Notes from my visit to a restroom service company that hires out staffed toilet units and builds its own field equipment.

They need a self-cleaning restroom robot: one toilet for seated and standing users that cleans its own rim and the stall floor between visitors. At present an attendant does this by hand after each use. They want two a year.

**Use**
- Seat 380 to 480 mm above the floor. For standing use, the front rim at least 600 mm up.
- A sitter of 1,000 N.
- About 30 cleanings a day, each within 60 s.
- The whole rim, and a floor about 1 m wide and 1.3 m deep. Typical mess is 300 ml of liquid, four paper scraps and a paper roll, 0.5 kg together.

**Site**
- Level indoor floor, no anchoring, wet, mild cleaning agents.
- 100 V AC, 300 W. No water or drain: staff flush with a jug, and at least 1.5 litres must be held for carrying away.
- Space 2.4 m wide by 2.2 m deep. At most 70 kg, and it must come apart with hand tools.

**Safety**
- Emergency stops to ISO 13850 that cut every drive.
- No cleaning with anyone in the stall.
- Nothing may drop when the power fails, and no drive may press down on a foot.

**Money**
Parts and outside work should stay under 1.2 million yen per unit. They will not pay for production tooling.

**Our side**
We are a general machine builder with machining, welding, sheet metal, cutting and printing. Subcontractors do casting, moulding, forming, coating and electronics, and the usual catalogue suppliers are open to us.

## Design

**Loads to design for**

The sitter's 1,000 N acts at the seat opening, 450 mm ahead of the frame's middle plane. That is 450 N m of tilt. Bowl and seat add about 17 kg (estimate). Thirty cleanings of half a minute are 15 minutes of running a day, so small brushed gear motors will do for seat, wiper and wheels.

**Design decisions**

1. **One bowl at two heights.** A separate urinal would add a second rim to clean. Instead the bowl rises 300 mm: the seat is at 432 mm when lowered, the front rim at 675 mm when raised. This also clears the floor, so one straight sweep replaces a machine steering round a pedestal.

2. **Hang the bowl from behind.** A column or scissor lift would stand in the sweep's path. Two uprights between cross beams carry it instead. The foot rails reach 810 mm forward and the seat's front edge only 608 mm, so a sitter cannot tip the frame and no anchors are needed.

3. **Bolted aluminium profile.** The posts, feet, beams and uprights total 8.4 m of 30 x 60 profile, about 14 kg. Steel tube of 60 x 30 x 2 would weigh 23 kg and use up the mass margin; welded, it would not come apart. The beams lie flat, with their 60 mm against the tilt. With 807 mm between beams, each upright puts 279 N of a sitter's load on each beam: 279 x 625 mm / 7,340 mm3 = 24 MPa. Two props behind the uprights take the weight to the floor.

4. **A lift that cannot pull down.** A 16 x 4 ball screw stands on two 6001 bearings, and a 6000 bearing guides its top. The carriage only rests on a plate on the nut. If a foot stops the bowl, the plate leaves it and a switch stops the motor. The bowl's own weight still rests on the foot. The switch therefore also sends the lift back up, even while the sitter's sensor sees someone. A ball screw runs back under load, so the motor has a spring brake.

5. **Seat and hood open as one shell.** They swing 90 degrees about pins above the hood. A worm motor drives a pinion round a fixed sector, 18 to 64 teeth, and the worm holds the seat without current. A slip clutch spares the teeth when someone pulls on the seat.

6. **Wipe the rim while the seat is shut.** A sponge 358 mm wide travels 330 mm inside the seat, pulled by a toothed belt. PTFE strips guide its shoes, because the belt pulls off centre.

7. **Sweep sideways.** Sweeping to the front would push waste into the way in; sweeping to the rear would push it under the lift. An 858 mm rubber blade runs 1,100 mm to a box on the right. The box's floor lies 1.5 mm below the stall's, and an absorbent sheet lines it. A servo lifts the blade for the return. It cannot press the blade down, so the tyres keep their load.

8. **Drive both ends of the cleaner.** A belt at the rear rail would leave the front of a 1,080 mm machine to lag. Each end has a motor and tyre, and a rail under the low beam keeps it square. A leaf spring presses the rear tyre down.

9. **Keep leads off the wet floor.** Trailing leads would cross the way in. A drag chain under the low beam takes them: 34 links x 20 = 680 mm, less 119.4 mm in the bend and doubled, gives 1,121 mm for 1,100 mm of travel.

10. **Bowl without a mould.** A moulded bowl needs a tool that two a year cannot repay. Shell, pan and rim are ABS sheet, bent hot, so they curve one way only. The basin, curved both ways, is vacuum-formed over a plug. It drains through a bought G2 waste into a draw-out tray.

**Axes: needed against available**

| Axis | Needed | Available |
|---|---|---|
| Lift, moving | about 200 N | 850 N rated, 50 mm/s |
| Lift, holding a sitter | 1,167 N x 4 mm / 2 pi = 0.74 N m | 2 N m brake |
| Lift guides, from the sitter alone | the screw lifts 450 mm behind the sitter: 450 N m / 0.2 m / 2 = 1.1 kN per runner | 17.8 kN |
| Seat | 3.3 kg x 9.81 x 0.24 m = 7.8 N m | 2.5 x 64/18 = 8.9 N m, 8 after losses |
| Wiper | 30 N, if the sponge's 30 N rubs with a coefficient of 1; with PTFE guides at 0.1 and the belt 134 mm off centre, 30 / (1 - 2 x 0.1 x 134/74) = 47 N | 36 N rated, 80 N peak |
| Sweep | about 19 N (estimate) | 40 N before the tyres slip; grip in the wet to be tested |
| Blade | 10 N x 51/62 x 30 mm = 0.25 N m at the crank | 0.8 N m rated, 2 N m stall |

**Making**

- Frame, braces, props, cleaner beams and wiper tracks: stock profile, sawn, and drilled or tapped where needed.
- Bearing shelf, motor lantern, top block, nut block and hinge lugs: milled 6061, where bores must line up.
- Carriage plate, bowl arms, hinge tie, small plates and brackets: laser-cut, some bent. Sector and pinion: hobbed C45.
- Hinge pins, spacer, clutch hub, wheels and rollers: turned.
- Seat, hood, splash back, wiper carrier and shoe: sintered PA12. The seat is a ribbed closed box with holes to let the powder out.
- Cleaner housings, blade arms, switch holders and driver box: printed PETG.
- Floor sheet: routed PVC, which may not go on the laser. Mats, tyres, blade and buffers: cut EPDM.
- Bought: rails, ball screw, motors, servo, belt, drag chain, waste, sensors, safety relay, breaker and supply.

**Electrics**

- A sealed 24 V, 12.5 A supply stands behind an earth-leakage breaker. The drives and brake draw at most 5 + 1.2 + 1.2 + 3.4 + 0.3 = 11.1 A.
- One board design serves the frame and the cleaner.
- Stop buttons on gantry and cleaner lie in series in both channels of the safety relay.
- The bowl's leads hang in a free loop from the top beam. Those of the seat enter the hood just below the hinge axis, where they bend least.

**Assembly and service**

1. Lay floor sheet, border, mats and waste box.
2. Slide nuts into the profiles and bolt up the frame, with the sweep rail already on the low beam.
3. Fit the drag chain in its trough.
4. Build the screw drive on the bench and bolt it between the uprights.
5. Fit the carriage and run it along the left rail before tightening the right one.
6. Slide the cemented bowl over its arms and lock it with the side keys.
7. Pin on the finished seat, then fit the sector.
8. Slide the cleaner under its spring; four nuts hold it.
9. Fit the electrics, wire up, and test both stops and the reset.

In service, the tray draws out to the front, the absorbent sheet lifts out, and two screws free the sponge plate.

**Check against the brief**

- Seat and standing heights: met, 432 mm (380 to 480) and 675 mm (at least 600).
- Sitter of 1,000 N: to be tested. Frame, guides and brake have margin, but the thin ABS shell may yield locally; the seat's pressure on it has to be worked out. The screw's two 6001 bearings have no margin: at a quarter of their 2.36 kN static rating they take 1.18 kN of thrust together, against 1,167 N. A 7001 angular-contact pair of the same size must replace them.
- Free-standing: met, the foot rails reach 202 mm further forward than the seat.
- 60 s: to be timed. At rated speeds wipe, lift, sweep, return and lowering take 30 s.
- Thirty cleanings a day: to be tested. Rails and screw are plain bearing steel and need oiling in a wet room.
- Whole rim: missed slightly, about 94 % by estimate. The rest lies along the seat's walls, out of the sponge's reach: may staff wipe it by hand?
- Whole floor: missed. The full width is swept, but only 858 mm of the depth; 266 mm stay at the front and 186 mm at the rear. The wheel housings take 110 mm at each end; the rest lies beyond the cleaner's ends. The blade must run ahead of the housings, 1.3 m long and clear of them as it swings up, with a box to match; its drag against the tyres' 40 N has to be worked out.
- Mess of 0.5 kg: missed for a roll in the servo's lane, which may stop the cleaner up to 25 mm short; the rest is to be tested. The box must be wider by as much, worked out anew for the longer blade and its worm motor.
- Held liquid: met, about 2.1 litres to the tray's brim, against 1.5.
- 100 V: met, supply and breaker are made for it. 300 W: to be measured. Lift, seat and brake together take 6.5 A x 24 V = 156 W, but the supply can give 300 W, and would then draw more than that from the mains. The controller must keep lift and cleaner from running together.
- Space: met, 2,095 x 1,940 mm of 2,400 x 2,200 mm.
- 70 kg: to be weighed. The pieces add up to about 62 kg by estimate. The longer blade, guards and splash-proof boxes come on top.
- Comes apart with hand tools: met for the frame and main units, which screws and nuts hold. The bowl stays one cemented piece.
- Emergency stops: either cuts every drive; ISO 13850 still to be assessed, and the bare plates behind the buttons must become yellow.
- Nobody in the stall: missed. One sensor watches the stall, another the sitter. A second one of another kind must watch the stall too and block cleaning without the board, so that one fault cannot start it on a standing visitor. What it cuts has to be worked out, as wiper and cleaner share their feed with the seat, which must still shut for a visitor.
- Power failure: to be tested for bowl and seat, which brake and worm hold. Missed for the raised blade, which its servo may let sink about 25 mm to the floor. A self-locking worm motor must replace the servo, with a driver of its own, since the wheels take both on the cleaner's board.
- Foot under the bowl: no drive force, as decision 4 shows. Pinch points on the way up stay open. Guards must cover them, with the lift's upward force limited where none fits.
- Wet and cleaning agents: missed. The supply and light switches are sealed; both 24 V boards, the terminal strips, the louvred lift driver, the safety relay and the wiper's belt are open. Boards, strips, driver and relay must go into splash-proof boxes, and the driver's heat in there must be checked. The 100 V breaker, whose steel box has no stated seal, must go into one too. The belt needs a cover, and the lift and wheel motors need seals.
- Cost: not costed; parts and outside work must be priced against the 1.2 million yen. Stock profile, cut sheet, printed parts and the sheet bowl serve it; the hot-bent and vacuum-formed pieces need only simple forms.

Two drives lack margin: the seat's, 8 against 7.8 N m, and the wiper's, 36 N rated against 47 N. Weigh the finished seat and measure the sponge's drag before their motors are ordered; unless these prove lower, stronger motors must go in.

**Floor left unswept, gaps left open**

The model that follows has none of these changes yet. All hold up its release, and so does the buyer's answer on the rim's strip.

design.py (build123d, millimetres) builds the pieces and their assembly, and ends with product, the parts list, where each made piece names the folder of its shop programs. Its other words: bodies: what moves as one, the first standing still; joins: how the copies of a body hold; joints: a tree, each at 0 in the pose drawn; stops: copies that meet at the end of a range; couples: gears, screws, belts and cables; followers: pushed along until they touch; cables: drawn only; order: each copy with the way it comes from, and how far; show: about six seconds of the product at work; seat: steadied by a rider; carries: the load of its use; yearly: how many are made in a year; spec: the ratings, loads, sizes and flows of such a product; drives: what moves each axis; tools: tool points with their payload; unit: two parts of one bought reducer or screw. Part 1 of 5:

FILE: design.py
"""Self-cleaning restroom robot: a bowl on a lift, a seat that opens and wipes the rim, and a floor cleaner."""
import functools
import math
from collections import defaultdict

from build123d import *


# ---- Floor
FLOOR = 2  # mats, border and floor sheet lie edge to edge at one thickness
FLOOR_Y = (-1300, 640)
SHEET_X, SHEET_REAR = 490, 10
BORDER_X = (-620, 610)
MAT_X = (-1060, 1035)
TRASH_X, TRASH_Y, TRASH_H = 655, (-1235, -2), 175
CARD_T, LINER_T, LINER_H, LINER_R = 1.5, 0.5, 183, 2
LINER_X, LINER_WALL = TRASH_X - CARD_T, TRASH_H - 2 * CARD_T  # outer face and height of its long wall
LINER_RELIEF, BEAD_W = 3.5, 10  # its open corners, and the sealant that shuts them
SOAKER_T = 1.2  # absorbent sheet that lines the box
FLAP_Z = 112  # edge of the wall's folded-down flap
TAPE_W, TAPE_T, LINER_TAPES_X = 24, 0.2, (507, 555)
BORDER_TAPE_AT, BORDER_TAPE_L = (-553, -1237), 100

# ---- Slotted profiles: cell, opening, lip, half width and depth of the cavity, slot depth, core bore
SLOT_8 = (30, 8.2, 2.1, 8.25, 5.2, 9, 6.8)
SLOT_6 = (20, 6.2, 1.6, 5.5, 3.4, 6.1, 4.2)
CELL, SMALL_CELL = SLOT_8[0], SLOT_6[0]
CORNER_R, CORNER_HOLE, CORNER_IN = 2, 3.6, 3.4
WEB = 2.2

# ---- Gantry
GANTRY_W, GANTRY_H = 1520, 990
POST_X = (GANTRY_W - CELL) / 2
BEAM_L = GANTRY_W - 2 * CELL
BEAM_Y, REAR_Y, BEAM_BACK = CELL / 2, 3 * CELL / 2, 2 * CELL  # both slots and the rear face of the beams, which lie flat against a sitter's moment
FOOT_Y = (-810, 240)
FOOT_TOP = FLOOR + 2 * CELL
LOW_TOP = 183
UPRIGHT_X = 105
UPRIGHT_IN = UPRIGHT_X - CELL / 2
UPRIGHT_L = GANTRY_H - CELL - LOW_TOP
BRACE_L, BRACE_SEAT = 600, 6  # over the tips; wall under the screw's head
BRACE_RUN = BRACE_L / math.sqrt(2)
LARGE_BRACKET, SMALL_BRACKET = (70, 45), (28, 18)  # leg, place of the screw
BRACKET_W, BRACKET_T = 28, 4
PROP_Z, PROP_SCREWS, PROP_SINK, PROP_TAP = (31, 301), (LOW_TOP - CELL / 2, 283), (13, 9.5), 16  # props behind the uprights take a sitter's weight
STOP_AT = (690, 76)
CALL_AT, RESET_AT = (650, 76), (620, 76)  # the buttons that lower the bowl and that reset the stop
STOP_PLATE_X, STOP_PLATE_Y, STOP_SCREWS_X = (604, 714), (32, 96), (630, 695)
WATCH_X, WATCH, WATCH_AT, WATCH_AIM = 695, (24, 18, 14), (30, 0, 18), (0.4, -1, 1)  # the sensor that watches the stall: its case, and its place and aim on its foot
PLATE_T = 3

# ---- Lift
LIFT_TRAVEL, LEAD = 300, 4
SCREW_Y, SCREW_Z, SCREW_L = 30, 400, 500  # axis, lower shoulder, length of the ball thread
RAIL_20 = dict(w=20, h=17.5, waist=14.6, hole=6, head=9.5, sink=8.5, top=30, gap=4.6, wide=44, long=77.5, steel=50.5, holes=(36, 32), tap=5, deep=6)
RAIL_15 = dict(w=15, h=15, waist=11, hole=4.5, head=7.5, sink=5.3, top=28, gap=4.3, wide=34, long=61.4, steel=39.4, holes=(26, 26), tap=4, deep=5)
RAIL_PITCH = 60
RUNNER_Z = (255, 455)
LIFT_RAIL_L, LIFT_RAIL_Z = 576, (sum(RUNNER_Z) + LIFT_TRAVEL) / 2
BUFFER_T, BUFFER_GIVE = 5, 1  # rubber pad on a corner bracket, which meets the end of a runner
SHELF_T, SHELF_SEAT, SHELF_BORE, SHELF_RECESS = 23, (28, 16), 24, (44, 2.5)  # seat of two 6001 bearings
SHELF_BOLT_Z, SHELF_BOLT_Y, SHELF_BOLT_SINK = SCREW_Z - SHELF_T / 2, (-CELL / 2, CELL / 2), 9.5
COVER_W, COVER_HOLES = 48, 19
NEMA_W, NEMA_HOLES, NEMA_PILOT = 56.4, 47.14, 38.1  # NEMA 23 flange
LANTERN_W, LANTERN_L, SPIGOT_H, KEYHOLE_D, KEYHOLE_Z = 60, 51, 2, 10, (12, 30)
LIFT_MOTOR_Z = SCREW_Z - SHELF_T - LANTERN_L
SPACER_L = 9
TOP_BLOCK, TOP_SEAT, TOP_BORE, HANGER_X, HANGER_L = (70, 50, 20), (26, 14), 20, 25, 44  # seat of a 6000 bearing
NUT_BLOCK_W, NUT_BLOCK_T, NUT_BLOCK_Z, NUT_BLOCK_REAR = 140, 20, 500, 58
NUT_BLOCK_BOLTS = (-54, -22, 22, 54)
NUT_D, NUT_PCD, NUT_FLANGE, SCREW_ROOM = 28, 38, (48, 40, 10), 20  # the ball nut; the bores that clear the screw
LIFTER_X, LIFTER_FRONT, LIFTER_T = 38, 24, 8  # the plate on the nut's flange, which the carriage rests on
TORQUE_X, TORQUE_Y, TORQUE_GLIDE = 104, (BEAM_BACK + 2, BEAM_BACK + 14), (96.5, 20)  # its bar behind the uprights; place and length of the bar's nylon screws, which nuts lock
TRIP_AT, TRIP_GAP, TRIP_L = (30, 8), 0.7, 30  # the switch that sees the plate leave the nut block
TRIP_CLIP_AT, THIN_LEAD = (21.5, -28), 3  # keeps its lead off the screw
CARRIAGE_Y, CARRIAGE_T, CARRIAGE_W, CARRIAGE_Z = -RAIL_20["top"], 8, 320, (190, 525)
CARRIAGE_WINDOW = (120, 230, 230)  # width, height, lower edge
HOLDER_REACH, HOLDER_T, HOLDER_BASE, HOLDER_W = 45, 10, (24, 6), 25
SWITCH, SWITCH_EAR, SWITCH_GAP = (26, 12, 7), (9, 3.5), 3  # length, width, height; its ear; distance that it senses
HOLDER_EYE = HOLDER_REACH - SWITCH[0] + SWITCH_EAR[0] / 2

# ---- Bowl
BOWL_W, BOWL_FRONT, BOWL_REAR, BOWL_R = 370, -608, -56, 40
BOWL_TOP, SEAT_TOP, RIM_Z, CHIN_Z, BELLY_Z = 639, 432, 375, 176, 72
BELLY_Y, KNEE_Y, CREST_Y, KNEE_R = -416, -150, -80, 30
SHELL_T, RIM_T, PAN_R = 3, 5, 10
BOWL_X, INNER_X = BOWL_W / 2, BOWL_W / 2 - SHELL_T
# Faces that the sheets are bent along: corners, with the inner radius of each bend
SHELL_PATH = [(-BOWL_X, BOWL_REAR), (-BOWL_X, BOWL_FRONT, BOWL_R - SHELL_T), (BOWL_X, BOWL_FRONT, BOWL_R - SHELL_T), (BOWL_X, BOWL_REAR)]
CHIN_SLOPE = math.atan2(CHIN_Z - BELLY_Z, BELLY_Y - BOWL_FRONT)
PAN_PATH = [(BOWL_FRONT + SHELL_T, CHIN_Z - SHELL_T * math.tan(CHIN_SLOPE)), (BELLY_Y, BELLY_Z, PAN_R), (BOWL_REAR, BELLY_Z, PAN_R), (BOWL_REAR, BOWL_TOP - RIM_T)]
RIM_PATH = [(BOWL_REAR, BOWL_TOP), (CREST_Y, BOWL_TOP, RIM_T), (KNEE_Y, RIM_Z, KNEE_R), (BOWL_FRONT + SHELL_T, RIM_Z)]
SLOPE = math.atan2(CREST_Y - KNEE_Y, BOWL_TOP - RIM_Z)
KEY_Y, KEY_Z, KEY_SCREWS = -93, (100, 475), (130, 290, 445)
MOUTH_X, MOUTH_Y, MOUTH_TOP = 138, (-551, -64), 585  # the basin's opening
BASIN_R, BASIN_T, BASIN_FLANGE = 25, 3.4, (146, -575, -60)
BASIN_SIDE = [(-533, 400), (-505, 265), (-300, 140), (-100, 140), (-88, 400)]  # centres of its round corners
BASIN_ACROSS = [(118, 400), (95, 250), (50, 140)]
BASIN_FLOOR = BASIN_ACROSS[-1][1] - BASIN_R
DRAIN_Y, DRAIN_D, RECESS, ACCESS_D = -190, 61, (86, 3), 100  # the waste's hole and recess in the basin; the way to its nut through the pan
WASTE_Z, WASTE_FLANGE, WASTE_BORE = BASIN_FLOOR - RECESS[1], (84, 1.4), 50
G2, GASKET_T, WASTE_NUT = (59.6, 2.31), 2, (70, 12)  # pipe thread G2
SUMP_W, SUMP_Y, SUMP_H, SUMP_T, SUMP_R, SUMP_LIP, SUMP_DRAFT = 240, -212, 42, 2, 10, 10, 5  # a tray of two litres that draws out to the front
LEDGE_L, LEDGE_W, LEDGE_REACH, LEDGE_DROP, LEDGE_T = 150, 12, 8, 3, 6  # the rails that it hangs in
SUMP_TOP = BELLY_Z - LEDGE_DROP + SUMP_T
ARM_X, ARM_T, NECK_Y, ARM_TIP = 147, 8, -68, -595
ARM_BOLTS = (210, 310, 410, 510)
ARM_REAR = CARRIAGE_Y - CARRIAGE_T
TIE_Y, TIE_Z, TIE_SCREWS, TIE_NOTCH = -88, (643, 682), (655, 673), (8, 48, 670)
TIE_RELIEF = (-25, 3, 646)
EYE_X, EYE_Z, EYE_HOLES, EYE_EAR = -90, 689, 37, 1.5  # the sensor that looks over the tie at a sitter's back
EYE_PLATE_W, EYE_PLATE_Z, EYE_PLATE_SCREWS = 48, (660, 695), [(EYE_X + x, 670) for x in (-15, 15)]
TIE_CLIP_AT = (38.5, 659)

# ---- Seat
HINGE_Y, HINGE_Z, SEAT_OPEN, NOSE_R = -135, 665, 90, 15
SEAT_STOP, STOP_PIN, STOP_PIN_AT, BEAK_L, NOSE_UNDER = 92, (6, 16), (12, -17.5), 23, 13.5  # a pin in each lug meets the beak of its arm
HOOD_FOOT, HOOD_BROW, HOOD_R = -211, -175, 25
SEAT_T, SEAT_EDGE_R, SEAM_GAP = 4, 4, 1.5
OPENING, OPENING_Y, COLLAR_H = (210, 236), -420, 25
SEAT_SPLIT = -270  # seat and hood are printed apart, bonded and painted as one
RIB_Y, RIB_Z, ESCAPE_X = (-540, -480, -420, -360, -300), 413, 165  # a floor under the ribs makes the seat a box
LUG_X, LUG_T, LUG_W, LUG_L, LUG_FOOT, LUG_R, LUG_SCREWS = ARM_X + ARM_T + 1.1, 8, 25, 56, 5, 18, (17, 21)
PIN_HEAD, PIN_D, PIN_PILOT = (28, 12), 12, 8
PIN_PLAY = 0.2  # the bush closes as it is pressed in, and swells in the damp
MODULE, SECTOR_TEETH, PINION_TEETH, BACKLASH = 1.25, 64, 18, 0.2
SECTOR_T, SECTOR_SPAN, SECTOR_SCREWS = 6, (165, 285), [(16, 8), (28, 8)]
SECTOR_X = ARM_X - SECTOR_T
PINION_Z = HINGE_Z - MODULE * (SECTOR_TEETH + PINION_TEETH) / 2
PINION_X, PINION_FACE = 140, 8
CLUTCH_D, CLUTCH_COLLAR, CLUTCH_L, CLUTCH_SEAT, CLUTCH_NUT, LINING_T = 22, 11, 37, 13, 12, 1  # slip clutch under the pinion
CLUTCH_X = PINION_X - LINING_T - CLUTCH_COLLAR
WORM_X, WORM_HOLES = 124, [(y, z) for y in (-15, 15) for z in (13, -35)]
BRACKET_Y, BRACKET_Z, BRACKET_SCREWS = -167.5, (570, 634), [(136.5, 628.5), (136.5, 590), (164, 590)]
BRACKET_PATH = [(WORM_X, HINGE_Y + 22), (WORM_X, BRACKET_Y, 2 * PLATE_T), (172, BRACKET_Y)]
BED_X, BED_Y, BED_Z = 128, BRACKET_Y - 1, 582  # a bed ties the bracket's bosses to roof and side, and keeps the pinion in mesh
PARTITION_X, PARTITION_HOLE = (84, 86), (-160, 505)  # wall, motor plate and cover shut both motors and the gears off from the basin
LID_X, LID_SPAN, LID_T, LID_IN, LID_BOSS = (76, 181.5), (48, 267), 1, 2, 10  # the cover, measured up the hood's rear edge
LID_SCREWS = [(x, s) for x in (81, 177.5) for s in (80, 245)]

WIPER_TRAVEL = 330
WIPER_STOPS = (-580, -170)  # faces in seat and hood that the carrier runs up against
TRACK, TRACK_Y, TRACK_Z, TRACK_X = (25, 15, 3), (WIPER_STOPS[0] + 1, WIPER_STOPS[1] - 1), 399, 180  # channel; its length; its middle; its back
TRACK_SCREWS = [(-518 + 43 * k, 403 if k < 6 else 392) for k in (0, 1, 3, 4, 5, 7, 8)]
SLIDE_PLAY = 0.3
GLIDE, GLIDE_OUT, GLIDE_Z = (74, 6, 2), 0.5, 397.5  # the belt pulls off centre: bare shoes would jam; the PTFE runs between the rows of screws
CARRIER_Y, SHOE_Y, CARRIER_X, CARRIER_RIB = (-266, -225), (-250, -170), 162, (230, 4, 12)
TONGUE_X, TONGUE_T, SHOE_SCREWS, SHOE_SHIFT = 140, 8, [(-148, -238), (-148, -204)], 2  # the left shoe is set to the tracks, in slots
SPONGE_X, SPONGE_Y, SPONGE_R, SPONGE_T, SPONGE_SQUEEZE = 179, (-273, -175), 34, 10, 1
SPONGE_BAR, SPONGE_LEGS, SPONGE_LOBE = 20, (110, 134), 15  # the bar wipes the rim's front and sides, and two lobes on legs wipe its rear
SPONGE_SCREWS = [(x, -238) for x in (-122, 122)]
SPONGE_Z, SPONGE_PLATE_T = RIM_Z - SPONGE_SQUEEZE, 1
CARRIER_Z = SPONGE_Z + SPONGE_T + SPONGE_PLATE_T
BELT_X, BELT_Z, PULLEY_Y, BELT_L = 128, 402, -180, 852
PULLEY_TEETH, PULLEY_PD, PULLEY_OD, BELT_PITCH, BELT_T, BELT_W = 20, 12.73, 12.22, 2, 1.2, 6  # GT2
BELT_SPAN = (BELT_L - PULLEY_TEETH * BELT_PITCH) / 2
GRIP_X = BELT_X + PULLEY_OD / 2 + 0.1
GRIP_Y, GRIP_TOP, GRIP_WALLS, GRIP_TOOTH = (-235, -205), 407, (5, 10), (0.8, 0.6)  # the post whose toothed slot takes the belt
WIPER_PLATE_Z, WIPER_PLATE_X, WIPER_PLATE_Y = 417, (83, 181), (-264, -145)
WIPER_PLATE_SCREWS = [(108, -233), (156, -233), (170, -178)]
SPUR_HOLES = [(-13.42, 0.75), (13.42, 0.75), (0, -22.5)]
WIPER_SWITCH_Y = (-228, -228 - WIPER_TRAVEL)
CLEAT, CLEAT_MOUTH, CLEAT_Z = (6, 8, 3), 2.4, 411  # the switches' leads are pressed into cleats, above belt and carrier: length, width, depth under the lead
HOOD_CLEATS, SEAT_CLEATS = [(76, y) for y in (-214, -244)], [(153, y) for y in (-285, -400, -515)]

# ---- Floor cleaner; x is measured from its middle, y from the outer face of its front housing
SWEEP_TRAVEL = 1100
PARK_X, CLEANER_Y, CLEANER_L = -650, -1145, 1080
HOUSING_W, HOUSING_L, HOUSING_Z, HOUSING_T, END_WALL = 116, 110, (12, 109), 3, 5
RUNG_X, RUNG_Z = 45, 96
RUNG_TOP, RUNG_SCREWS = RUNG_Z + SMALL_CELL / 2, (12, 27)
WHEEL_D, WHEEL_X, RIM_D, TYRE_W, WHEEL_BOSS = 72, -32, 56, 12, (20, 7)
TYRE_FLAT = 0.6  # the guide presses the rear tyre down so far; the front one, under weight alone, flattens half as much
WHEEL_Z, WHEEL_HOLES, SET_Z = FLOOR + WHEEL_D / 2 - TYRE_FLAT, (6, 9, 18.5), 3.5
ROLLER_D, ROLLER_X, ROLLER_W = 50, 31, 11.6
PLANET_PCD, PLANET_BOSS, PLANET_D = 28, 22, 36
AXLE = (8, 12)  # sleeves that the rollers and the blade turn on
PIVOT_Z, BLADE_LIFT = 25, 27
BAR, BAR_X, BAR_Z, BAR_L = (30, 40, 4), 50, 12, 858
BAR_Y = (CLEANER_L - BAR_L) / 2
BLADE_T, BLADE_TOP, CLAMP_T, CLAMP_W = 2, 34, 2, 16
WEIGHT, WEIGHT_HOLES, WEIGHTS_Y = (100, 22, 4), 70, [BAR_L / 2 + y for y in (-315, 315)]  # two steel plates on the blade
CLAMP_SCREWS, WEIGHT_SCREWS = [BAR_L / 2 + 135 * k for k in (-3, -1, 0, 1, 3)], [y + k * WEIGHT_HOLES / 2 for y in WEIGHTS_Y for k in (-1, 1)]
BLADE_SCREWS, BLADE_SCREW_Z = sorted(CLAMP_SCREWS + WEIGHT_SCREWS), 26
BAND_Z, ARM_SCREWS = 44, (8, 30)
SERVO_X, SERVO_Z, SERVO_Y, CRANK_R, CRANK_SWING, CRANK_FREE = 92, 61, 640, 30, 75, -8
CRANK_START = math.asin((SERVO_Z - BAND_Z) / CRANK_R)
CRANK_PIN_X = SERVO_X - CRANK_R * math.cos(CRANK_START)
CRANK_OUT, EAR_T, EAR_SCREWS, CRANK_PIN = 17.5, 5, 14, (5, 6)
EAR_FINGER = (62, 96)  # the pin only lifts the blade, which lies on the floor by its own weight, 10 N
EAR_Y = SERVO_Y - CRANK_OUT - 0.5 - EAR_T / 2
SERVO_HOLES = [(SERVO_X + x, SERVO_Z + z) for x in (-5, 5) for z in (-14.65, 34.85)]
APRON_Y, APRON_Z, APRON_SCREWS = (445, 675), 60, (470, 662)
FENDER_Y, FENDER_KNEE, FENDER_BAR, FENDER_SCREWS = (310, 443), 375, 10, (335, 430)
DECK_Y, DECK_T, DECK_SCREWS = (140, 375), 2, [(-RUNG_X, 152), (RUNG_X, 152), (RUNG_X, 360)]
BOX, BOX_AT, BOX_T, BOX_SCREWS = (78, 112), (-25, 310), 2.5, (285, 335)
BOARD, BOARD_HOLES, BOARD_T = (100, 68), (92, 60), 1.6
BOX_BOSS, PILLAR_L, STANDOFF_L, STANDOFF_STUD = 9, 45, 10, 4
BOX_H = BOX_BOSS + BOARD_T + PILLAR_L
STRIP_Y, STRIP_HOLES = 195, 60
CLIPS_Y, CLIP_REACH = (720, 430), 7  # places of the leads' clips on the left beam; distance from a clip's screw to its leads
CLEANER_STOP_Y, CONVERTER_Y, CONVERTER_HOLES = 925, 800, 66
# A leaf spring leads from the guide to the cleaner and presses the rear tyre down with 80 N; four rubber mounts give way to a kick
LINK_X, LINK_W, LINK_T, LINK_R, LINK_BENDS, LINK_FREE = -16, 48, 1, 4, (-72, -8), 5  # its bends are made so many degrees further than they sit
MOUNT, MOUNT_PLATE, MOUNT_STUD, MOUNT_X, MOUNT_Y, MOUNT_PAD = (20, 10), 2, 18, 20, (-152, -88), 3
GUIDE_X, GUIDE_L = PARK_X + LINK_X + SWEEP_TRAVEL / 2, 1160  # keeps the cleaner square
LINK_Z = LOW_TOP - CELL - RAIL_15["top"] - LINK_T
LOOKOUT_Y, LOOKOUT_DROP, LOOKOUT_SCREW = BEAM_Y + RAIL_15["wide"] / 2 + SWITCH_GAP + SWITCH[2], 16, 28  # the end switches see the runner's side, 30 mm before its buffer
LOOKOUT_EYE = -SWITCH[0] / 2

# ---- Drag chain under the low beam, which keeps the cleaner's leads off the floor
CHAIN_H, CHAIN_W, CHAIN_INSIDE = 15, 29, (10, 20)
CHAIN_R, CHAIN_PITCH, CHAIN_LINKS, CHAIN_BAR, CHAIN_HOLES = 38, 20, 34, 9, 13
CHAIN_L, CHAIN_SPARE = CHAIN_LINKS * CHAIN_PITCH, 5  # so much of the upper run stays straight with the cleaner parked
TROUGH_X, TROUGH_Y, TROUGH_Z = (-BEAM_L / 2, -62), (BEAM_BACK - 42, BEAM_BACK), (14.5, 29.5)
TROUGH_T, TROUGH_RELIEF, TROUGH_EAR = 1.5, 5, 24
TROUGH_SCREW_Y, TROUGH_SCREW_Z = 70, FOOT_TOP - CELL / 2  # one ear is screwed to the left foot rail, the other to the left prop
CHAIN_X, CHAIN_Y, CHAIN_Z = PARK_X - 23, sum(TROUGH_Y) / 2, TROUGH_Z[0] + TROUGH_T + CHAIN_H / 2 + CHAIN_R  # centre of the bend
TOW_X, TOW_Y, TOW_T = (LINK_X - LINK_W / 2, -18, 32), (-6, 54), 2  # left edge, web and right edge of the bracket that tows the chain
TOW_EYE, TROUGH_EYE = (26, 2), (-70, CHAIN_Y)  # where the leads are clamped at both ends of the chain
LEADS_D = 9  # the three leads together
LEADS = {"feed": (5, -5.5, (-2, 0)), "serial": (3, 0.5, (0.7, 2.9)), "stop": (4, 6, (2.5, 0))}  # diameter, place across the chain, place in the bundle

# ---- Electrics
TRAY_X, TRAY_Y, TRAY_T = (-55, 475), (200, 500), 5
TRAY_TOP = FLOOR + TRAY_T
TRAY_WINDOW = (150, 305), (245, 455), 20  # lightens the tray between its units
UNIT, UNIT_HOLES, DRIVER_AT, SUPPLY_AT = (52, 140, 125), 156, (386, 300), (442, 300)
BREAKER, BREAKER_HOLES, BREAKER_AT = (70, 70, 140), 86, (365, 445)
RELAY, RELAY_HOLES, RELAY_AT = (100, 45, 62), 116, (116, 430)
GLAND, GLAND_Y = (17, 20), 52  # cord grips of the mains lead
BOARD_AT, STRIP_AT, PLUG_AT = (0, 395), (70, 335), (520, 590)
EARTH_AT, TRAY_CLIP_AT, HARNESS_CLIP_X, BUNDLE_D = (280, 470), (-40, 210), -14, 14
SENSORS = ("lift up 1", "lift up 2", "sweep in", "sweep out", "wiper in", "wiper out", "seat shut", "call", "lift down", "trip", "stall", "presence")
SOCKETS = {"supply": (-43, 19), "relay out": (-43, 8), "relay in": (-41, -3), "feed": (-41, -14), "motor 1": (-14, -29), "motor 2": (8, -29), "serial": (30, -29), "step": (45, -15.5),
           **{name: (-21 + 11.5 * (k // 2), 29.5 - 7.5 * (k % 2)) for k, name in enumerate(SENSORS)}}  # on the drive board

X, Y, Z = Vector(1, 0, 0), Vector(0, 1, 0), Vector(0, 0, 1)
SIDES = (-1, 1)
CUT, KEEP = Mode.SUBTRACT, Mode.INTERSECT
LOW = (Align.CENTER, Align.CENTER, Align.MIN)
PITCH = {3: 0.5, 4: 0.7, 5: 0.8, 6: 1, 8: 1.25}
CLEAR = {3: 3.4, 4: 4.5, 5: 5.5, 6: 6.6}
PILOT = {2.9: 2.3, 3.9: 3.1}  # for thread-forming screws


# ======== Features that the pieces share
def on(point, way=Z, across=None):
    """A place at point, with its z along way and its x along across."""
    return Location(Plane(origin=Vector(point), z_dir=way, x_dir=across or (Y if abs(way.X) > 0.9 else X)))


def both(half):
    return -half, half


def grid(a, b):
    return [(i * a / 2, j * b / 2) for i in SIDES for j in SIDES]


def polar(r, degrees):
    return r * math.cos(math.radians(degrees)), r * math.sin(math.radians(degrees))


def rectangle(us, vs, r=0):
    return [(us[0], vs[0], r), (us[1], vs[0], r), (us[1], vs[1], r), (us[0], vs[1], r)]


def mirrored(half):
    """An outline that is symmetric about u = 0, from its right half."""
    return [*half, *[(-u, *rest) for u, *rest in reversed(half)]]


def outline(corners):
    """A face through corners (u, v) or (u, v, radius)."""
    points, ends = [Vector(c[0], c[1]) for c in corners], []
    for k, (point, corner) in enumerate(zip(points, corners)):
        a, b = (points[k - 1] - point).normalized(), (points[(k + 1) % len(points)] - point).normalized()
        r, half = corner[2] if len(corner) > 2 else 0, math.radians(a.get_angle(b)) / 2
        ends.append((point + a * r / math.tan(half), point + (a + b).normalized() * (r / math.sin(half) - r), point + b * r / math.tan(half)) if r else (point,))
    edges = []
    for here, following in zip(ends, ends[1:] + ends[:1]):
        if len(here) == 3:
            edges.append(Edge.make_three_point_arc(*here))
        if (following[0] - here[-1]).length > 1e-6:
            edges.append(Edge.make_line(here[-1], following[0]))
    return Face(Wire(edges))


def sheet_faces(path, t):
    """Corners of both faces of a bent sheet whose thickness lies to the left of its path."""
    points = [Vector(c[0], c[1]) for c in path]
    lefts = [Z.cross(b - a).normalized() for a, b in zip(points, points[1:])]
    near, far = [], []
    for point, corner, a, b in zip(points, path, lefts[:1] + lefts, lefts + lefts[-1:]):
        across, left = point + (a + b) * t / (1 + a.dot(b)), a.cross(b).Z > 0
        radii = (corner[2] + t * left, corner[2] + t * (not left)) if len(corner) > 2 else (0, 0)
        near.append((point.X, point.Y, radii[0]))
        far.append((across.X, across.Y, radii[1]))
    return near, far


def bent(path, t):
    near, far = sheet_faces(path, t)
    return near + far[::-1]


def prism(way, corners, span, mode=Mode.ADD):
    """Extrudes an outline along X (corners are y, z), Y (x, z) or Z (x, y)."""
    plane = Plane.YZ if way == X else Plane.XZ if way == Y else Plane.XY
    extrude(Pos(way * min(span)) * (plane * outline(corners)), amount=max(span) - min(span), dir=way, mode=mode)


def block(xs, ys, zs, mode=Mode.ADD):
    with Locations((sum(xs) / 2, sum(ys) / 2, sum(zs) / 2)):
        Box(abs(xs[1] - xs[0]), abs(ys[1] - ys[0]), abs(zs[1] - zs[0]), mode=mode)


def bosses(d, points, way, length, mode=Mode.ADD):
    with Locations(*[on(p, way) for p in points]):
        Cylinder(d / 2, length, align=LOW, mode=mode)


def holes(d, points, way, depth):
    bosses(d, points, way, depth, CUT)


def cones(d, points, way):
    """Countersinks of 90 degrees."""
    with Locations(*[on(p, way) for p in points]):
        Cone(d / 2, 0, d / 2, align=LOW, mode=CUT)


def tapped(d, points, way, depth):
    """Blind threads, with the tap drill's hole three pitches deeper."""
    core, bottom = (d - PITCH[d]) / 2, depth + 3 * PITCH[d]
    hole = Solid.revolve(Plane.XZ * outline([(0, 0), (d / 2, 0), (d / 2, depth), (core, depth), (core, bottom), (0, bottom + 0.6 * core)]), 360, Axis.Z)
    with Locations(*[on(p, way) for p in points]):
        add(hole, mode=CUT)


def turned(corners, mode=Mode.ADD):
    """Revolves an outline (radius, z) about Z."""
    revolve(Plane.XZ * outline(corners), Axis.Z, mode=mode)


def hexagon(flats, span, mode=Mode.ADD):
    prism(Z, [polar(flats / math.sqrt(3), 60 * k) for k in range(6)], span, mode)


def flat_piece(corners, t, *drilled):
    """A plate on z = 0, with holes (diameter, places)."""
    with BuildPart() as plate:
        prism(Z, corners, (0, t))
        for d, places in drilled:
            holes(d, places, Z, t)
    return plate.part


def profile_section(slot, cells):
    """Outline, void and bores of a slotted profile of one or two cells, the second along v."""
    cell, opening, lip, wide, cavity, deep, core = slot
    half, middles = cell / 2, [cell * (k - (cells - 1) / 2) for k in range(cells)]
    side = [(opening / 2, 0), (opening / 2, lip), (wide, lip), (wide, cavity), (wide - deep + cavity, deep)]
    notch = [(-s, d) for s, d in side] + side[::-1]
    right = [(half, -half * cells, CORNER_R), *[(half - d, m + s) for m in middles for s, d in notch], (half, half * cells, CORNER_R), *[(-s, half * cells - d) for s, d in notch]]
    waist, flank = half - wide - WEB, half - deep + half - wide + deep - cavity - WEB * math.sqrt(2)
    void = mirrored([(flank - deep, -deep), (flank - waist, -waist), (half - WEB, -waist), (half - WEB, waist), (flank - waist, waist), (flank - deep, deep)]) if cells > 1 else None
    corner_holes = grid(cell - 2 * CORNER_IN, cell * cells - 2 * CORNER_IN) if cell == CELL else []
    return right + [(-u, -v, *r) for u, v, *r in right], void, [(core, (0, m)) for m in middles] + [(CORNER_HOLE, p) for p in corner_holes]


def profile(slot, cells, span):
    """Extrudes a slotted profile along Z."""
    corners, void, bores = profile_section(slot, cells)
    inner = [Wire.make_circle(d / 2, Plane(origin=p)) for d, p in bores] + ([outline(void).outer_wire()] if void else [])
    extrude(Pos(0, 0, span[0]) * Face(outline(corners).outer_wire(), inner), amount=span[1] - span[0], dir=Z)


def gear_face(teeth, numbers):
    """Involute teeth of 20 degrees, tooth 0 on +u; numbers are the teeth that are drawn."""
    pitch, pressure = MODULE * teeth / 2, math.radians(20)
    base, root, tip = pitch * math.cos(pressure), pitch - 1.25 * MODULE, pitch + MODULE
    involute = lambda r: math.tan(a := math.acos(min(base / r, 1))) - a
    half = lambda r: math.degrees((math.pi * MODULE / 2 - BACKLASH) / (2 * pitch) + involute(pitch) - involute(r))
    flank = [(r, half(r)) for r in (root + 0.35 * MODULE + (tip - root - 0.35 * MODULE) * k / 4 for k in range(5))]
    flank.insert(0, (root, flank[0][1] + math.degrees(0.25 * MODULE / root)))
    return [polar(r, 360 * n / teeth + side * a) for n in numbers for side in SIDES for r, a in flank[::-side]]


# ======== Floor and trash box
def make_floor_sheet():
    return flat_piece(rectangle(both(SHEET_X), (FLOOR_Y[0], SHEET_REAR)), FLOOR)


def make_floor_border():
    return flat_piece([(BORDER_X[0], FLOOR_Y[0]), (-SHEET_X, FLOOR_Y[0]), (-SHEET_X, SHEET_REAR), (SHEET_X, SHEET_REAR), (SHEET_X, TRASH_Y[1]), (BORDER_X[1], TRASH_Y[1]), (BORDER_X[1], FLOOR_Y[1]), (BORDER_X[0], FLOOR_Y[1])], FLOOR)


def make_left_mat():
    return flat_piece(rectangle((MAT_X[0], BORDER_X[0]), FLOOR_Y), FLOOR)


def make_right_mat():
    return flat_piece([(SHEET_X, FLOOR_Y[0]), (MAT_X[1], FLOOR_Y[0]), (MAT_X[1], FLOOR_Y[1]), (BORDER_X[1], FLOOR_Y[1]), (BORDER_X[1], TRASH_Y[1]), (LINER_X, TRASH_Y[1]), (LINER_X, TRASH_Y[0]), (SHEET_X, TRASH_Y[0])], FLOOR)


TRASH_PATH = [(TRASH_X, FLOOR), (TRASH_X, TRASH_H - CARD_T, CARD_T), (TRASH_X + 2 * CARD_T, TRASH_H - CARD_T, CARD_T), (TRASH_X + 2 * CARD_T, FLAP_Z)]


def make_trash_box():
    """The outer wall, which stands dry on the mat behind the liner; its flap is folded down to stiffen it."""
    with BuildPart() as box:
        prism(Y, bent(TRASH_PATH, CARD_T), TRASH_Y)
    return box.part


def make_trash_liner():
    """The box's wet floor, a step below the stall's, and its three walls; open toward the cleaner."""
    (front, rear), inner = TRASH_Y, LINER_X - LINER_RELIEF
    with BuildPart() as liner:
        prism(X, bent([(front, LINER_H), (front, 0, LINER_R), (rear, 0, LINER_R), (rear, LINER_H)], LINER_T), (SHEET_X, inner))
        prism(Y, bent([(inner, 0), (LINER_X, 0, LINER_R), (LINER_X, LINER_WALL)], LINER_T), (front + LINER_RELIEF, rear - LINER_RELIEF))
    return liner.part


# ======== Gantry
def cut_profile(slot, cells, length):
    with BuildPart() as bar:
        profile(slot, cells, (0, length))
    return bar.part


def make_post():
    return cut_profile(SLOT_8, 2, GANTRY_H - FOOT_TOP)


def make_foot_rail():
    return cut_profile(SLOT_8, 2, FOOT_Y[1] - FOOT_Y[0])


def make_cross_beam():
    return cut_profile(SLOT_8, 2, BEAM_L)


BRACE_END = (BRACE_L - CELL) / 2


def make_brace():
    with BuildPart() as brace:
        profile(SLOT_8, 1, both(BRACE_L / 2))
        prism(Y, [(x, side * (BRACE_END + x)) for x, side in ((-CELL, -1), (CELL, -1), (CELL, 1), (-CELL, 1))], both(CELL), KEEP)
        for side in SIDES:
            way = (X - Z * side).normalized()  # square to the mitre
            holes(CLEAR[6], [Z * side * BRACE_END], way, 2 * CELL)
            holes(11, [Z * side * BRACE_END + way * BRACE_SEAT], way, 2 * CELL)
    return brace.part


def make_upright():
    with BuildPart() as upright:
        profile(SLOT_8, 2, (0, UPRIGHT_L))
        for d, depth in ((CLEAR[6], CELL), (11, SHELF_BOLT_SINK)):
            holes(d, [(CELL / 2, y, SHELF_BOLT_Z - LOW_TOP) for y in SHELF_BOLT_Y], -X, depth)
    return upright.part


def make_prop():
    """Its face at -x is bolted to the back of the low beam and of an upright; its core is tapped for the foot."""
    with BuildPart() as prop:
        profile(SLOT_8, 1, PROP_Z)
        for d, depth in ((CLEAR[6], CELL), PROP_SINK):
            holes(d, [(CELL / 2, 0, z) for z in PROP_SCREWS], -X, depth)
        holes(8, [(0, 0, PROP_Z[0])], Z, PROP_TAP)
    return prop.part


def make_stop_plate():
    return flat_piece(rectangle(STOP_PLATE_X, STOP_PLATE_Y, 4), PLATE_T, (22.3, [STOP_AT]), (16.2, [CALL_AT, RESET_AT]), (CLEAR[6], [(x, REAR_Y) for x in STOP_SCREWS_X]))


def make_buffer():
    return flat_piece(rectangle((0, SMALL_BRACKET[0]), both(BRACKET_W / 2), 2), BUFFER_T)


# ======== Lift
COVER_SCREWS = [polar(COVER_HOLES, 90 * k) for k in range(4)]


def make_bearing_shelf():
    with BuildPart() as shelf:
        block(both(UPRIGHT_IN), both(CELL), (-SHELF_T, 0))
        r, c = SHELF_SEAT[0] / 2, 0.4
        turned([(0, 0), (r + c, 0), (r, -c), (r, -SHELF_SEAT[1]), (SHELF_BORE / 2, -SHELF_SEAT[1]), (SHELF_BORE / 2, SHELF_RECESS[1] - SHELF_T),
                (SHELF_RECESS[0] / 2, SHELF_RECESS[1] - SHELF_T), (SHELF_RECESS[0] / 2, c - SHELF_T), (SHELF_RECESS[0] / 2 + c, -SHELF_T), (0, -SHELF_T)], CUT)
        tapped(4, COVER_SCREWS, -Z, 10)
        tapped(5, [(x, y, -SHELF_T) for x, y in grid(NEMA_HOLES, NEMA_HOLES)], Z, 12)
        for side in SIDES:
            tapped(6, [(side * UPRIGHT_IN, y, -SHELF_T / 2) for y in SHELF_BOLT_Y], -X * side, 16)
    return shelf.part


def make_bearing_cover():
    return flat_piece(rectangle(both(COVER_W / 2), both(COVER_W / 2), 8), PLATE_T, (SHELF_BORE, [(0, 0)]), (CLEAR[4], COVER_SCREWS))


SPACER_BORE, SPACER_SIDE = 12.2, [(7.7, 0), (8, 0.3), (8, SPACER_L - 0.3), (7.7, SPACER_L)]


def make_bearing_spacer():
    with BuildPart() as spacer:
        turned([(SPACER_BORE / 2, 0), *SPACER_SIDE, (SPACER_BORE / 2, SPACER_L)])
    return spacer.part


def make_motor_lantern():
    """Centres the motor under the shelf; the side holes let a key reach the coupling."""
    with BuildPart() as lantern:
        block(both(LANTERN_W / 2), both(LANTERN_W / 2), (0, LANTERN_L))
        bosses(SHELF_RECESS[0] - 0.1, [(0, 0, LANTERN_L)], Z, SPIGOT_H)
        holes(NEMA_PILOT + 0.1, [(0, 0)], Z, LANTERN_L + SPIGOT_H)
        cones(NEMA_PILOT + 0.9, [(0, 0)], Z)
        holes(CLEAR[5], grid(NEMA_HOLES, NEMA_HOLES), Z, LANTERN_L)
        holes(KEYHOLE_D, [(0, 0, z) for z in KEYHOLE_Z], Y, LANTERN_W)
    return lantern.part


TOP_BLOCK_PLAN = rectangle(both(TOP_BLOCK[0] / 2), (-SCREW_Y, TOP_BLOCK[1] - SCREW_Y), 5)


def make_top_block():
    """The floating bearing's outer ring may slide in its seat."""
    h = TOP_BLOCK[2]
    with BuildPart() as top:
        prism(Z, TOP_BLOCK_PLAN, (0, h))
        holes(TOP_SEAT[0], [(0, 0)], Z, TOP_SEAT[1])
        cones(TOP_SEAT[0] + 0.8, [(0, 0)], Z)
        holes(TOP_BORE, [(0, 0)], Z, h)
        holes(CLEAR[6], [(x, BEAM_Y - SCREW_Y) for x in both(HANGER_X)], Z, h)
    return top.part


NUT_BLOCK_PLAN = mirrored([(NUT_BLOCK_W / 2, CARRIAGE_Y - SCREW_Y), (NUT_BLOCK_W / 2, -5, 8), (22, NUT_BLOCK_REAR - SCREW_Y, 8)])
NUT_SCREWS = [polar(NUT_PCD / 2, 45 + 90 * k) for k in range(4)]


def make_nut_block():
    """Only rests on the lifting plate, so that the lift cannot press the bowl down on a foot."""
    with BuildPart() as nut_block:
        prism(Z, NUT_BLOCK_PLAN, (0, NUT_BLOCK_T))
        holes(SCREW_ROOM, [(0, 0)], Z, NUT_BLOCK_T)
        cones(SCREW_ROOM + 0.8, [(0, 0)], Z)
        holes(8, [TRIP_AT], Z, NUT_BLOCK_T)  # M8 x 1
        tapped(4, [(*TRIP_CLIP_AT, NUT_BLOCK_T)], -Z, 8)
        tapped(6, [(x, CARRIAGE_Y - SCREW_Y, NUT_BLOCK_T / 2) for x in NUT_BLOCK_BOLTS], Y, 15)
    return nut_block.part


GLIDE_HOLES = [(x, TORQUE_Y[1] - SCREW_Y, LIFTER_T / 2) for x in both(TORQUE_GLIDE[0])]


def make_lifting_plate():
    """Its bar keeps the nut from turning all the way down, also when the bowl stays behind on an obstacle."""
    near, far = (y - SCREW_Y for y in TORQUE_Y)
    with BuildPart() as plate:
        prism(Z, mirrored([(LIFTER_X, -LIFTER_FRONT, 15), (LIFTER_X, near, 6), (TORQUE_X, near, 2), (TORQUE_X, far, 2)]), (0, LIFTER_T))
        holes(SCREW_ROOM, [(0, 0)], Z, LIFTER_T)
        holes(5, NUT_SCREWS, Z, LIFTER_T)
        holes(4, GLIDE_HOLES, -Y, far - near)
    return plate.part


RUNNER_SCREWS = [(side * UPRIGHT_X + x, z + dz) for side in SIDES for z in RUNNER_Z for dz, x in grid(*RAIL_20["holes"])]
ARM_SCREW_PLACES = [(side * (ARM_X + ARM_T / 2), z) for side in SIDES for z in ARM_BOLTS]
NUT_BLOCK_PLACES = [(x, NUT_BLOCK_Z + NUT_BLOCK_T / 2) for x in NUT_BLOCK_BOLTS]


def make_carriage_plate():
    w, h, low = CARRIAGE_WINDOW
    with BuildPart() as plate:
        prism(Z, rectangle(both(CARRIAGE_W / 2), CARRIAGE_Z, 6), (0, CARRIAGE_T))
        prism(Z, rectangle(both(w / 2), (low, low + h), 20), (0, CARRIAGE_T), CUT)
        holes(CLEAR[5], RUNNER_SCREWS + ARM_SCREW_PLACES, Z, CARRIAGE_T)
        holes(CLEAR[6], NUT_BLOCK_PLACES, Z, CARRIAGE_T)
    return plate.part


def make_switch_holder():
    """Stands on a profile's slot, and holds a switch on the face x = 0 of its arm."""
    length, t = HOLDER_BASE
    with BuildPart() as holder:
        prism(Y, [(0, 0), (HOLDER_T + length, 0), (HOLDER_T + length, t), (HOLDER_T, t, 3), (HOLDER_T, HOLDER_REACH, 3), (0, HOLDER_REACH)], both(HOLDER_W / 2))
        holes(CLEAR[6], [(HOLDER_T + length / 2, 0)], Z, t)
        holes(PILOT[2.9], [(0, 0, HOLDER_EYE)], X, HOLDER_T)
    return holder.part


# ======== Bowl
UNDER_RIM = RIM_Z - RIM_T
ARM_HOLES = [(HINGE_Y + y, HINGE_Z + z) for y, z in SECTOR_SCREWS] + [(KEY_Y, z) for z in KEY_SCREWS]
BEAK_Z = HINGE_Z + Vector(0, *STOP_PIN_AT).rotate(Axis.X, -SEAT_STOP).Z + STOP_PIN[0] / 2


def make_bowl_arm():
    """Carries the rim from below, and reaches over the hood to the seat's hinge; x and y are the product's y and z."""
    top, under = HINGE_Z + NOSE_R, HINGE_Z - NOSE_R
    with BuildPart() as arm:
        prism(Z, [(ARM_REAR, KEY_Z[0] + 5, 6), (ARM_REAR, top + 2, 20), (TIE_Y - 10, top + 2), (HINGE_Y - NOSE_UNDER, top, NOSE_R), (HINGE_Y - BEAK_L, BEAK_Z, 1), (HINGE_Y - NOSE_UNDER, BEAK_Z, 1),
                  (HINGE_Y - 7, HINGE_Z - NOSE_UNDER, 5), (HINGE_Y + 20, HINGE_Z - NOSE_UNDER), (TIE_Y - 10, under - 2), (NECK_Y, under - 2, 5),
                  (NECK_Y, BOWL_TOP - 2 * RIM_T), (KNEE_Y + 10, UNDER_RIM, 10), (ARM_TIP, UNDER_RIM, 5), (ARM_TIP, UNDER_RIM - 30, 10), (KEY_Y - 25, KEY_Z[0] + 5, 20)], (0, ARM_T))
        prism(Z, [(-510, 338, 8), (-125, 338, 15), (-125, 147, 15)], (0, ARM_T), CUT)
        holes(PIN_PILOT, [(HINGE_Y, HINGE_Z)], Z, ARM_T)
        holes(4, ARM_HOLES, Z, ARM_T)
        holes(CLEAR[4], [(TIE_Y, z) for z in TIE_SCREWS], Z, ARM_T)
        tapped(5, [(ARM_REAR, z, ARM_T / 2) for z in ARM_BOLTS], -X, 15)
    return arm.part


SEAT_SWITCH_X, SEAT_SWITCH_Z = 62, BOWL_TOP + SWITCH_GAP + SWITCH[2]


def make_hinge_tie():
    a, b, floor = TIE_NOTCH
    with BuildPart() as tie:
        prism(Z, [(-ARM_X, TIE_Z[0]), (ARM_X, TIE_Z[0]), (ARM_X, TIE_Z[1]), (b, TIE_Z[1], 2), (b, floor, 4), (a, floor, 4), (a, TIE_Z[1], 2), (-ARM_X, TIE_Z[1])], (0, ARM_T))
        prism(Z, rectangle((SEAT_SWITCH_X - SWITCH_EAR[0], SEAT_SWITCH_X + SWITCH[0]), (BOWL_TOP, SEAT_SWITCH_Z), 2), (0, ARM_T), CUT)  # the switch looks down on the shut hood
        tapped(3, [(SEAT_SWITCH_X, SEAT_SWITCH_Z, ARM_T / 2)], Y, 8)
        prism(Z, rectangle(TIE_RELIEF[:2], (BOWL_TOP, TIE_RELIEF[2]), 2), (0, ARM_T), CUT)
        holes(4, [*EYE_PLATE_SCREWS, TIE_CLIP_AT], Z, ARM_T)
        for side in SIDES:
            tapped(4, [(side * ARM_X, z, ARM_T / 2) for z in TIE_SCREWS], -X * side, 11)
    return tie.part


EYE_SCREWS = [(EYE_X + x, EYE_Z) for x in both(EYE_HOLES / 2)]


def make_sensor_plate():
    return flat_piece(rectangle([EYE_X + x for x in both(EYE_PLATE_W / 2)], EYE_PLATE_Z, 3), PLATE_T, (3, EYE_SCREWS), (CLEAR[4], EYE_PLATE_SCREWS))


def make_side_key():
    """Lies flush in the bowl's side, and locks the bowl to its arm."""
    with BuildPart() as key:
        profile(SLOT_8, 1, KEY_Z)
        holes(CLEAR[4], [(-CELL / 2, 0, z) for z in KEY_SCREWS], X, CELL)
    return key.part

def bowl_plan(inset):
    return mirrored([(BOWL_X - inset, BOWL_FRONT + inset, BOWL_R - inset), (BOWL_X - inset, BOWL_REAR)])


def make_bowl_shell():
    """Front and both sides, from one sheet."""
    pan, rim = sheet_faces(PAN_PATH, SHELL_T)[0], sheet_faces(RIM_PATH, RIM_T)[0]
    with BuildPart() as body:
        prism(Z, bowl_plan(0), (BELLY_Z, BOWL_TOP))
        prism(X, [(BOWL_FRONT - 1, CHIN_Z + math.tan(CHIN_SLOPE)), *pan[1:-1], *rim[:-1], (BOWL_FRONT - 1, RIM_Z)], both(BOWL_W), KEEP)
    with BuildPart() as shell:
        thicken([f for f in body.faces() if abs(f.normal_at().Z) < 1e-6 and f.normal_at().Y < 0.5], amount=-SHELL_T)
        block(both(BOWL_W), (KEY_Y - CELL / 2 - 0.3, KEY_Y + CELL / 2 + 0.3), (KEY_Z[0] - 0.3, KEY_Z[1] + 0.3), CUT)
    return shell.part


def arm_slots(ys, zs):
    for side in SIDES:
        block((side * (ARM_X - 0.5), side * (ARM_X + ARM_T + 0.5)), ys, zs, CUT)


def make_bowl_pan():
    """Underside and back, from one sheet."""
    with BuildPart() as pan:
        prism(X, bent(PAN_PATH, SHELL_T), both(INNER_X))
        slope = Plane((0, *PAN_PATH[0]), X, (0, math.sin(CHIN_SLOPE), math.cos(CHIN_SLOPE)))
        corners = outline(rectangle(both(BOWL_X), (-1, 2 * BOWL_R))) - outline(rectangle(both(INNER_X), (0, BOWL_W), BOWL_R + 2))
        extrude(slope * corners, amount=2 * SHELL_T, both=True, mode=CUT)
        arm_slots((BOWL_REAR - 10, BOWL_REAR), (KEY_Z[0], BOWL_TOP))
        holes(ACCESS_D, [(0, DRAIN_Y, BELLY_Z)], Z, SHELL_T)
    return pan.part


def make_bowl_rim():
    y = KNEE_Y + (MOUTH_TOP - RIM_Z) * math.tan(SLOPE)
    dy, dz = 2 * RIM_T * math.cos(SLOPE), 2 * RIM_T * math.sin(SLOPE)
    with BuildPart() as rim:
        prism(X, bent(RIM_PATH, RIM_T), both(INNER_X))
        prism(Z, bowl_plan(SHELL_T), (0, BOWL_TOP), KEEP)
        prism(Z, rectangle(both(MOUTH_X), (MOUTH_Y[0], SEAT_SPLIT), BASIN_R), (0, BOWL_TOP), CUT)
        prism(X, [(OPENING_Y, 0), (y + dy, 0), (y + dy, MOUTH_TOP - dz), (y - dy, MOUTH_TOP + dz), (OPENING_Y, MOUTH_TOP)], both(MOUTH_X), CUT)
        arm_slots((NECK_Y - 1, BOWL_REAR), (MOUTH_TOP, BOWL_TOP))
    return rim.part


def basin_body(grow):
    """The trough up to the rim's underside, its faces moved out by grow."""
    with BuildPart() as trough:
        prism(X, BASIN_SIDE, both(BOWL_X))
        prism(Y, mirrored(BASIN_ACROSS), (BOWL_FRONT, 0), KEEP)
        offset(amount=BASIN_R + grow)
        block(both(BOWL_X), (BOWL_FRONT, 0), (0, UNDER_RIM), KEEP)
        seat = RECESS[0] / 2 + grow * math.tan(math.pi / 8)
        with Locations((0, DRAIN_Y, WASTE_Z - grow)):
            Cone(seat, seat + RECESS[1], RECESS[1], align=LOW)
    return trough.part


def make_basin():
    with BuildPart() as basin:
        add(basin_body(BASIN_T))
        block(both(BASIN_FLANGE[0]), BASIN_FLANGE[1:], (UNDER_RIM - BASIN_T, UNDER_RIM))
        add(basin_body(0), mode=CUT)
        holes(DRAIN_D, [(0, DRAIN_Y, WASTE_Z)], -Z, BASIN_T)
    return basin.part


def make_splash_back():
    """Carries the basin's wall up behind the hood, for standing use."""
    under, wall = sheet_faces(RIM_PATH, RIM_T)[1], SHELL_T
    plan = lambda grow: mirrored([(MOUTH_X + grow, KNEE_Y - 12), (MOUTH_X + grow, MOUTH_Y[1] + grow, BASIN_R + grow)])
    with BuildPart() as back:
        prism(Z, plan(wall), (UNDER_RIM, MOUTH_TOP + wall))
        prism(Z, plan(0), (UNDER_RIM, MOUTH_TOP), CUT)
        prism(X, [*under, (BOWL_FRONT, 0), (0, 0)], both(BOWL_X), KEEP)
    return back.part


def sump_body(grow):
    """The tray's hollow, with its rim at z = 0, and its faces moved out by grow."""
    half, depth = SUMP_W / 2 - SUMP_T + grow, SUMP_H - SUMP_T + grow
    with BuildPart() as hollow:
        extrude(outline(rectangle(both(half), both(half), 2 * SUMP_R + grow)), amount=depth, dir=-Z, taper=SUMP_DRAFT)
        fillet(hollow.edges().group_by(Axis.Z)[0], SUMP_R + grow)
    return hollow.part


def make_sump():
    """Catches what leaves the waste, and what might seep past it."""
    half = SUMP_W / 2 + SUMP_LIP
    with BuildPart() as sump:
        add(sump_body(SUMP_T))
        block(both(half), both(half), (-SUMP_T, 0))
        add(sump_body(0), mode=CUT)
    return sump.part


def make_sump_rail():
    """Cemented under the pan; the tray's lip lies on its ledge, toward -x."""
    low = -LEDGE_DROP - LEDGE_T
    with BuildPart() as rail:
        prism(Y, [(0, 0), (0, -LEDGE_DROP), (-LEDGE_REACH, -LEDGE_DROP), (-LEDGE_REACH, low), (LEDGE_W, low), (LEDGE_W, 0)], both(LEDGE_L / 2))
        chamfer(rail.edges().filter_by(Axis.X).group_by(Axis.Z)[1], 2)
    return rail.part


# ======== Seat
UNDER_SEAT = SEAT_TOP - SEAT_T
LUG_PLACES = [(side * (LUG_X + LUG_SCREWS[0]), HINGE_Y + y) for side in SIDES for y in both(LUG_SCREWS[1])]
IDLER_Y = PULLEY_Y - BELT_SPAN
HOOD_PATH = [(BOWL_REAR, BOWL_TOP), (HOOD_BROW, BOWL_TOP, 2), (HOOD_FOOT, SEAT_TOP, HOOD_R), (BOWL_FRONT - 1, SEAT_TOP)]


@functools.cache
def seat_room():
    """The room under the seat and inside the hood."""
    with BuildPart() as room:
        prism(X, [*sheet_faces(HOOD_PATH, SEAT_T)[1], (BOWL_FRONT - 1, CHIN_Z), (BOWL_REAR, CHIN_Z)], both(BOWL_W))
        prism(Z, bowl_plan(SHELL_T), (0, BOWL_TOP), KEEP)
    return room.part


@functools.cache
def seat_shell():
    """Seat and hood as one body, down to the seam."""
    with BuildPart() as shell:
        prism(X, [*sheet_faces(HOOD_PATH, SEAT_T)[0], (BOWL_FRONT - 1, CHIN_Z), (BOWL_REAR, CHIN_Z)], both(BOWL_W))
        prism(Z, bowl_plan(0), (0, BOWL_TOP + 1), KEEP)
        fillet([e for e in shell.edges() if e.bounding_box().min.Z > RIM_Z and e.center().Y < BOWL_REAR - 1 and (abs(e.center().X) > 1 or e.center().Y < BOWL_FRONT + 1)], SEAT_EDGE_R)
        add(seat_room(), mode=CUT)
        for side in SIDES:
            block((side * TRACK_X, side * INNER_X), WIPER_STOPS, (RIM_Z, RIB_Z))  # bed of the track, and a wider foot
            for end, y in zip(SIDES, WIPER_STOPS):
                block((side * (TRACK_X - TRACK[1]), side * (TRACK_X + 1 if end < 0 else INNER_X)), (y, y + end * SEAT_T), (TRACK_Z - TRACK[0] / 2, UNDER_SEAT if end < 0 else TRACK_Z + TRACK[0] / 2))
            holes(CLEAR[3], [(side * BOWL_X, y, z) for y, z in TRACK_SCREWS], -X * side, BOWL_X - TRACK_X)
            cones(6.7, [(side * BOWL_X, y, z) for y, z in TRACK_SCREWS], -X * side)
        block(both(INNER_X), (SEAT_SPLIT - SEAT_T, SEAT_SPLIT + SEAT_T), (RIB_Z, UNDER_SEAT))  # flanges of the bonded joint
        crest = CREST_Y - SEAM_GAP + 10 * math.tan(SLOPE)
        prism(X, [(BOWL_FRONT - 1, RIM_Z), (KNEE_Y - SEAM_GAP, RIM_Z, KNEE_R), (crest, BOWL_TOP + 10), (BOWL_FRONT - 1, BOWL_TOP + 10)], both(BOWL_W), KEEP)
    return shell.part


def cleats(places, along, top):
    """Each hangs from top, and grips a lead that is pressed in from below."""
    length, w, under = CLEAT
    with Locations(*[on((x, y, CLEAT_Z - under), Z, along) for x, y in places]):
        Box(length, w, top - CLEAT_Z + under, align=LOW)
        Box(length, CLEAT_MOUTH, under, align=LOW, mode=CUT)
    holes(THIN_LEAD, [Vector(x, y, CLEAT_Z) - along * length / 2 for x, y in places], along, length)


def make_seat():
    with BuildPart() as seat:
        add(seat_shell())
        prism(Z, bowl_plan(SHELL_T), (RIB_Z, RIB_Z + SHELL_T))
        block(both(BOWL_W), (BOWL_FRONT - 1, SEAT_SPLIT), (0, BOWL_TOP), KEEP)
        bays = (BOWL_FRONT, *RIB_Y, SEAT_SPLIT)
        holes(10, [(x, (a + b) / 2, RIB_Z) for x in both(ESCAPE_X) for a, b in zip(bays, bays[1:])], Z, SHELL_T)  # let the powder out
        for y in RIB_Y:
            block(both(INNER_X), (y - SHELL_T / 2, y + SHELL_T / 2), (RIB_Z, UNDER_SEAT))
        with BuildSketch(Plane.XY.offset(SEAT_TOP - COLLAR_H)):
            with Locations((0, OPENING_Y)):
                Ellipse(OPENING[0] / 2 + SEAT_T, OPENING[1] / 2 + SEAT_T)
        extrude(amount=COLLAR_H - 1)
        with BuildSketch(Plane.XY.offset(SEAT_TOP)):
            with Locations((0, OPENING_Y)):
                Ellipse(OPENING[0] / 2, OPENING[1] / 2)
        extrude(amount=-COLLAR_H, mode=CUT)
        fillet(seat.edges().filter_by(GeomType.ELLIPSE).group_by(Axis.Z)[-1], SEAT_EDGE_R)
        bosses(24, [(BELT_X, IDLER_Y, UNDER_SEAT)], -Z, UNDER_SEAT - BELT_Z - 5)
        holes(6, [(BELT_X, IDLER_Y, BELT_Z + 5)], Z, 10)  # insert of the idler's screw
        for wall, top, mode in ((SHELL_T, UNDER_SEAT, Mode.ADD), (0, WIPER_PLATE_Z, CUT)):  # pocket of the outer switch
            block((GRIP_X - 8 - wall, GRIP_X + 18 + wall), (WIPER_SWITCH_Y[1] - 6 - wall, WIPER_SWITCH_Y[1] + SWITCH[0] + wall), (RIB_Z, top), mode)
        holes(PILOT[2.9], [(GRIP_X, WIPER_SWITCH_Y[1], WIPER_PLATE_Z)], Z, 9)
        cleats(SEAT_CLEATS, Y, RIB_Z)
    return seat.part


INWARD = Vector(0, -math.cos(SLOPE), math.sin(SLOPE))
LID_PLANE = Plane((0, KNEE_Y - SEAM_GAP, RIM_Z), X, INWARD).offset(LID_IN)
LID_SEATS = [LID_PLANE.from_local_coords((x, s, LID_T)) for x, s in LID_SCREWS]


def make_drive_cover():
    return flat_piece(rectangle(LID_X, LID_SPAN, 1), LID_T, (CLEAR[3], LID_SCREWS))
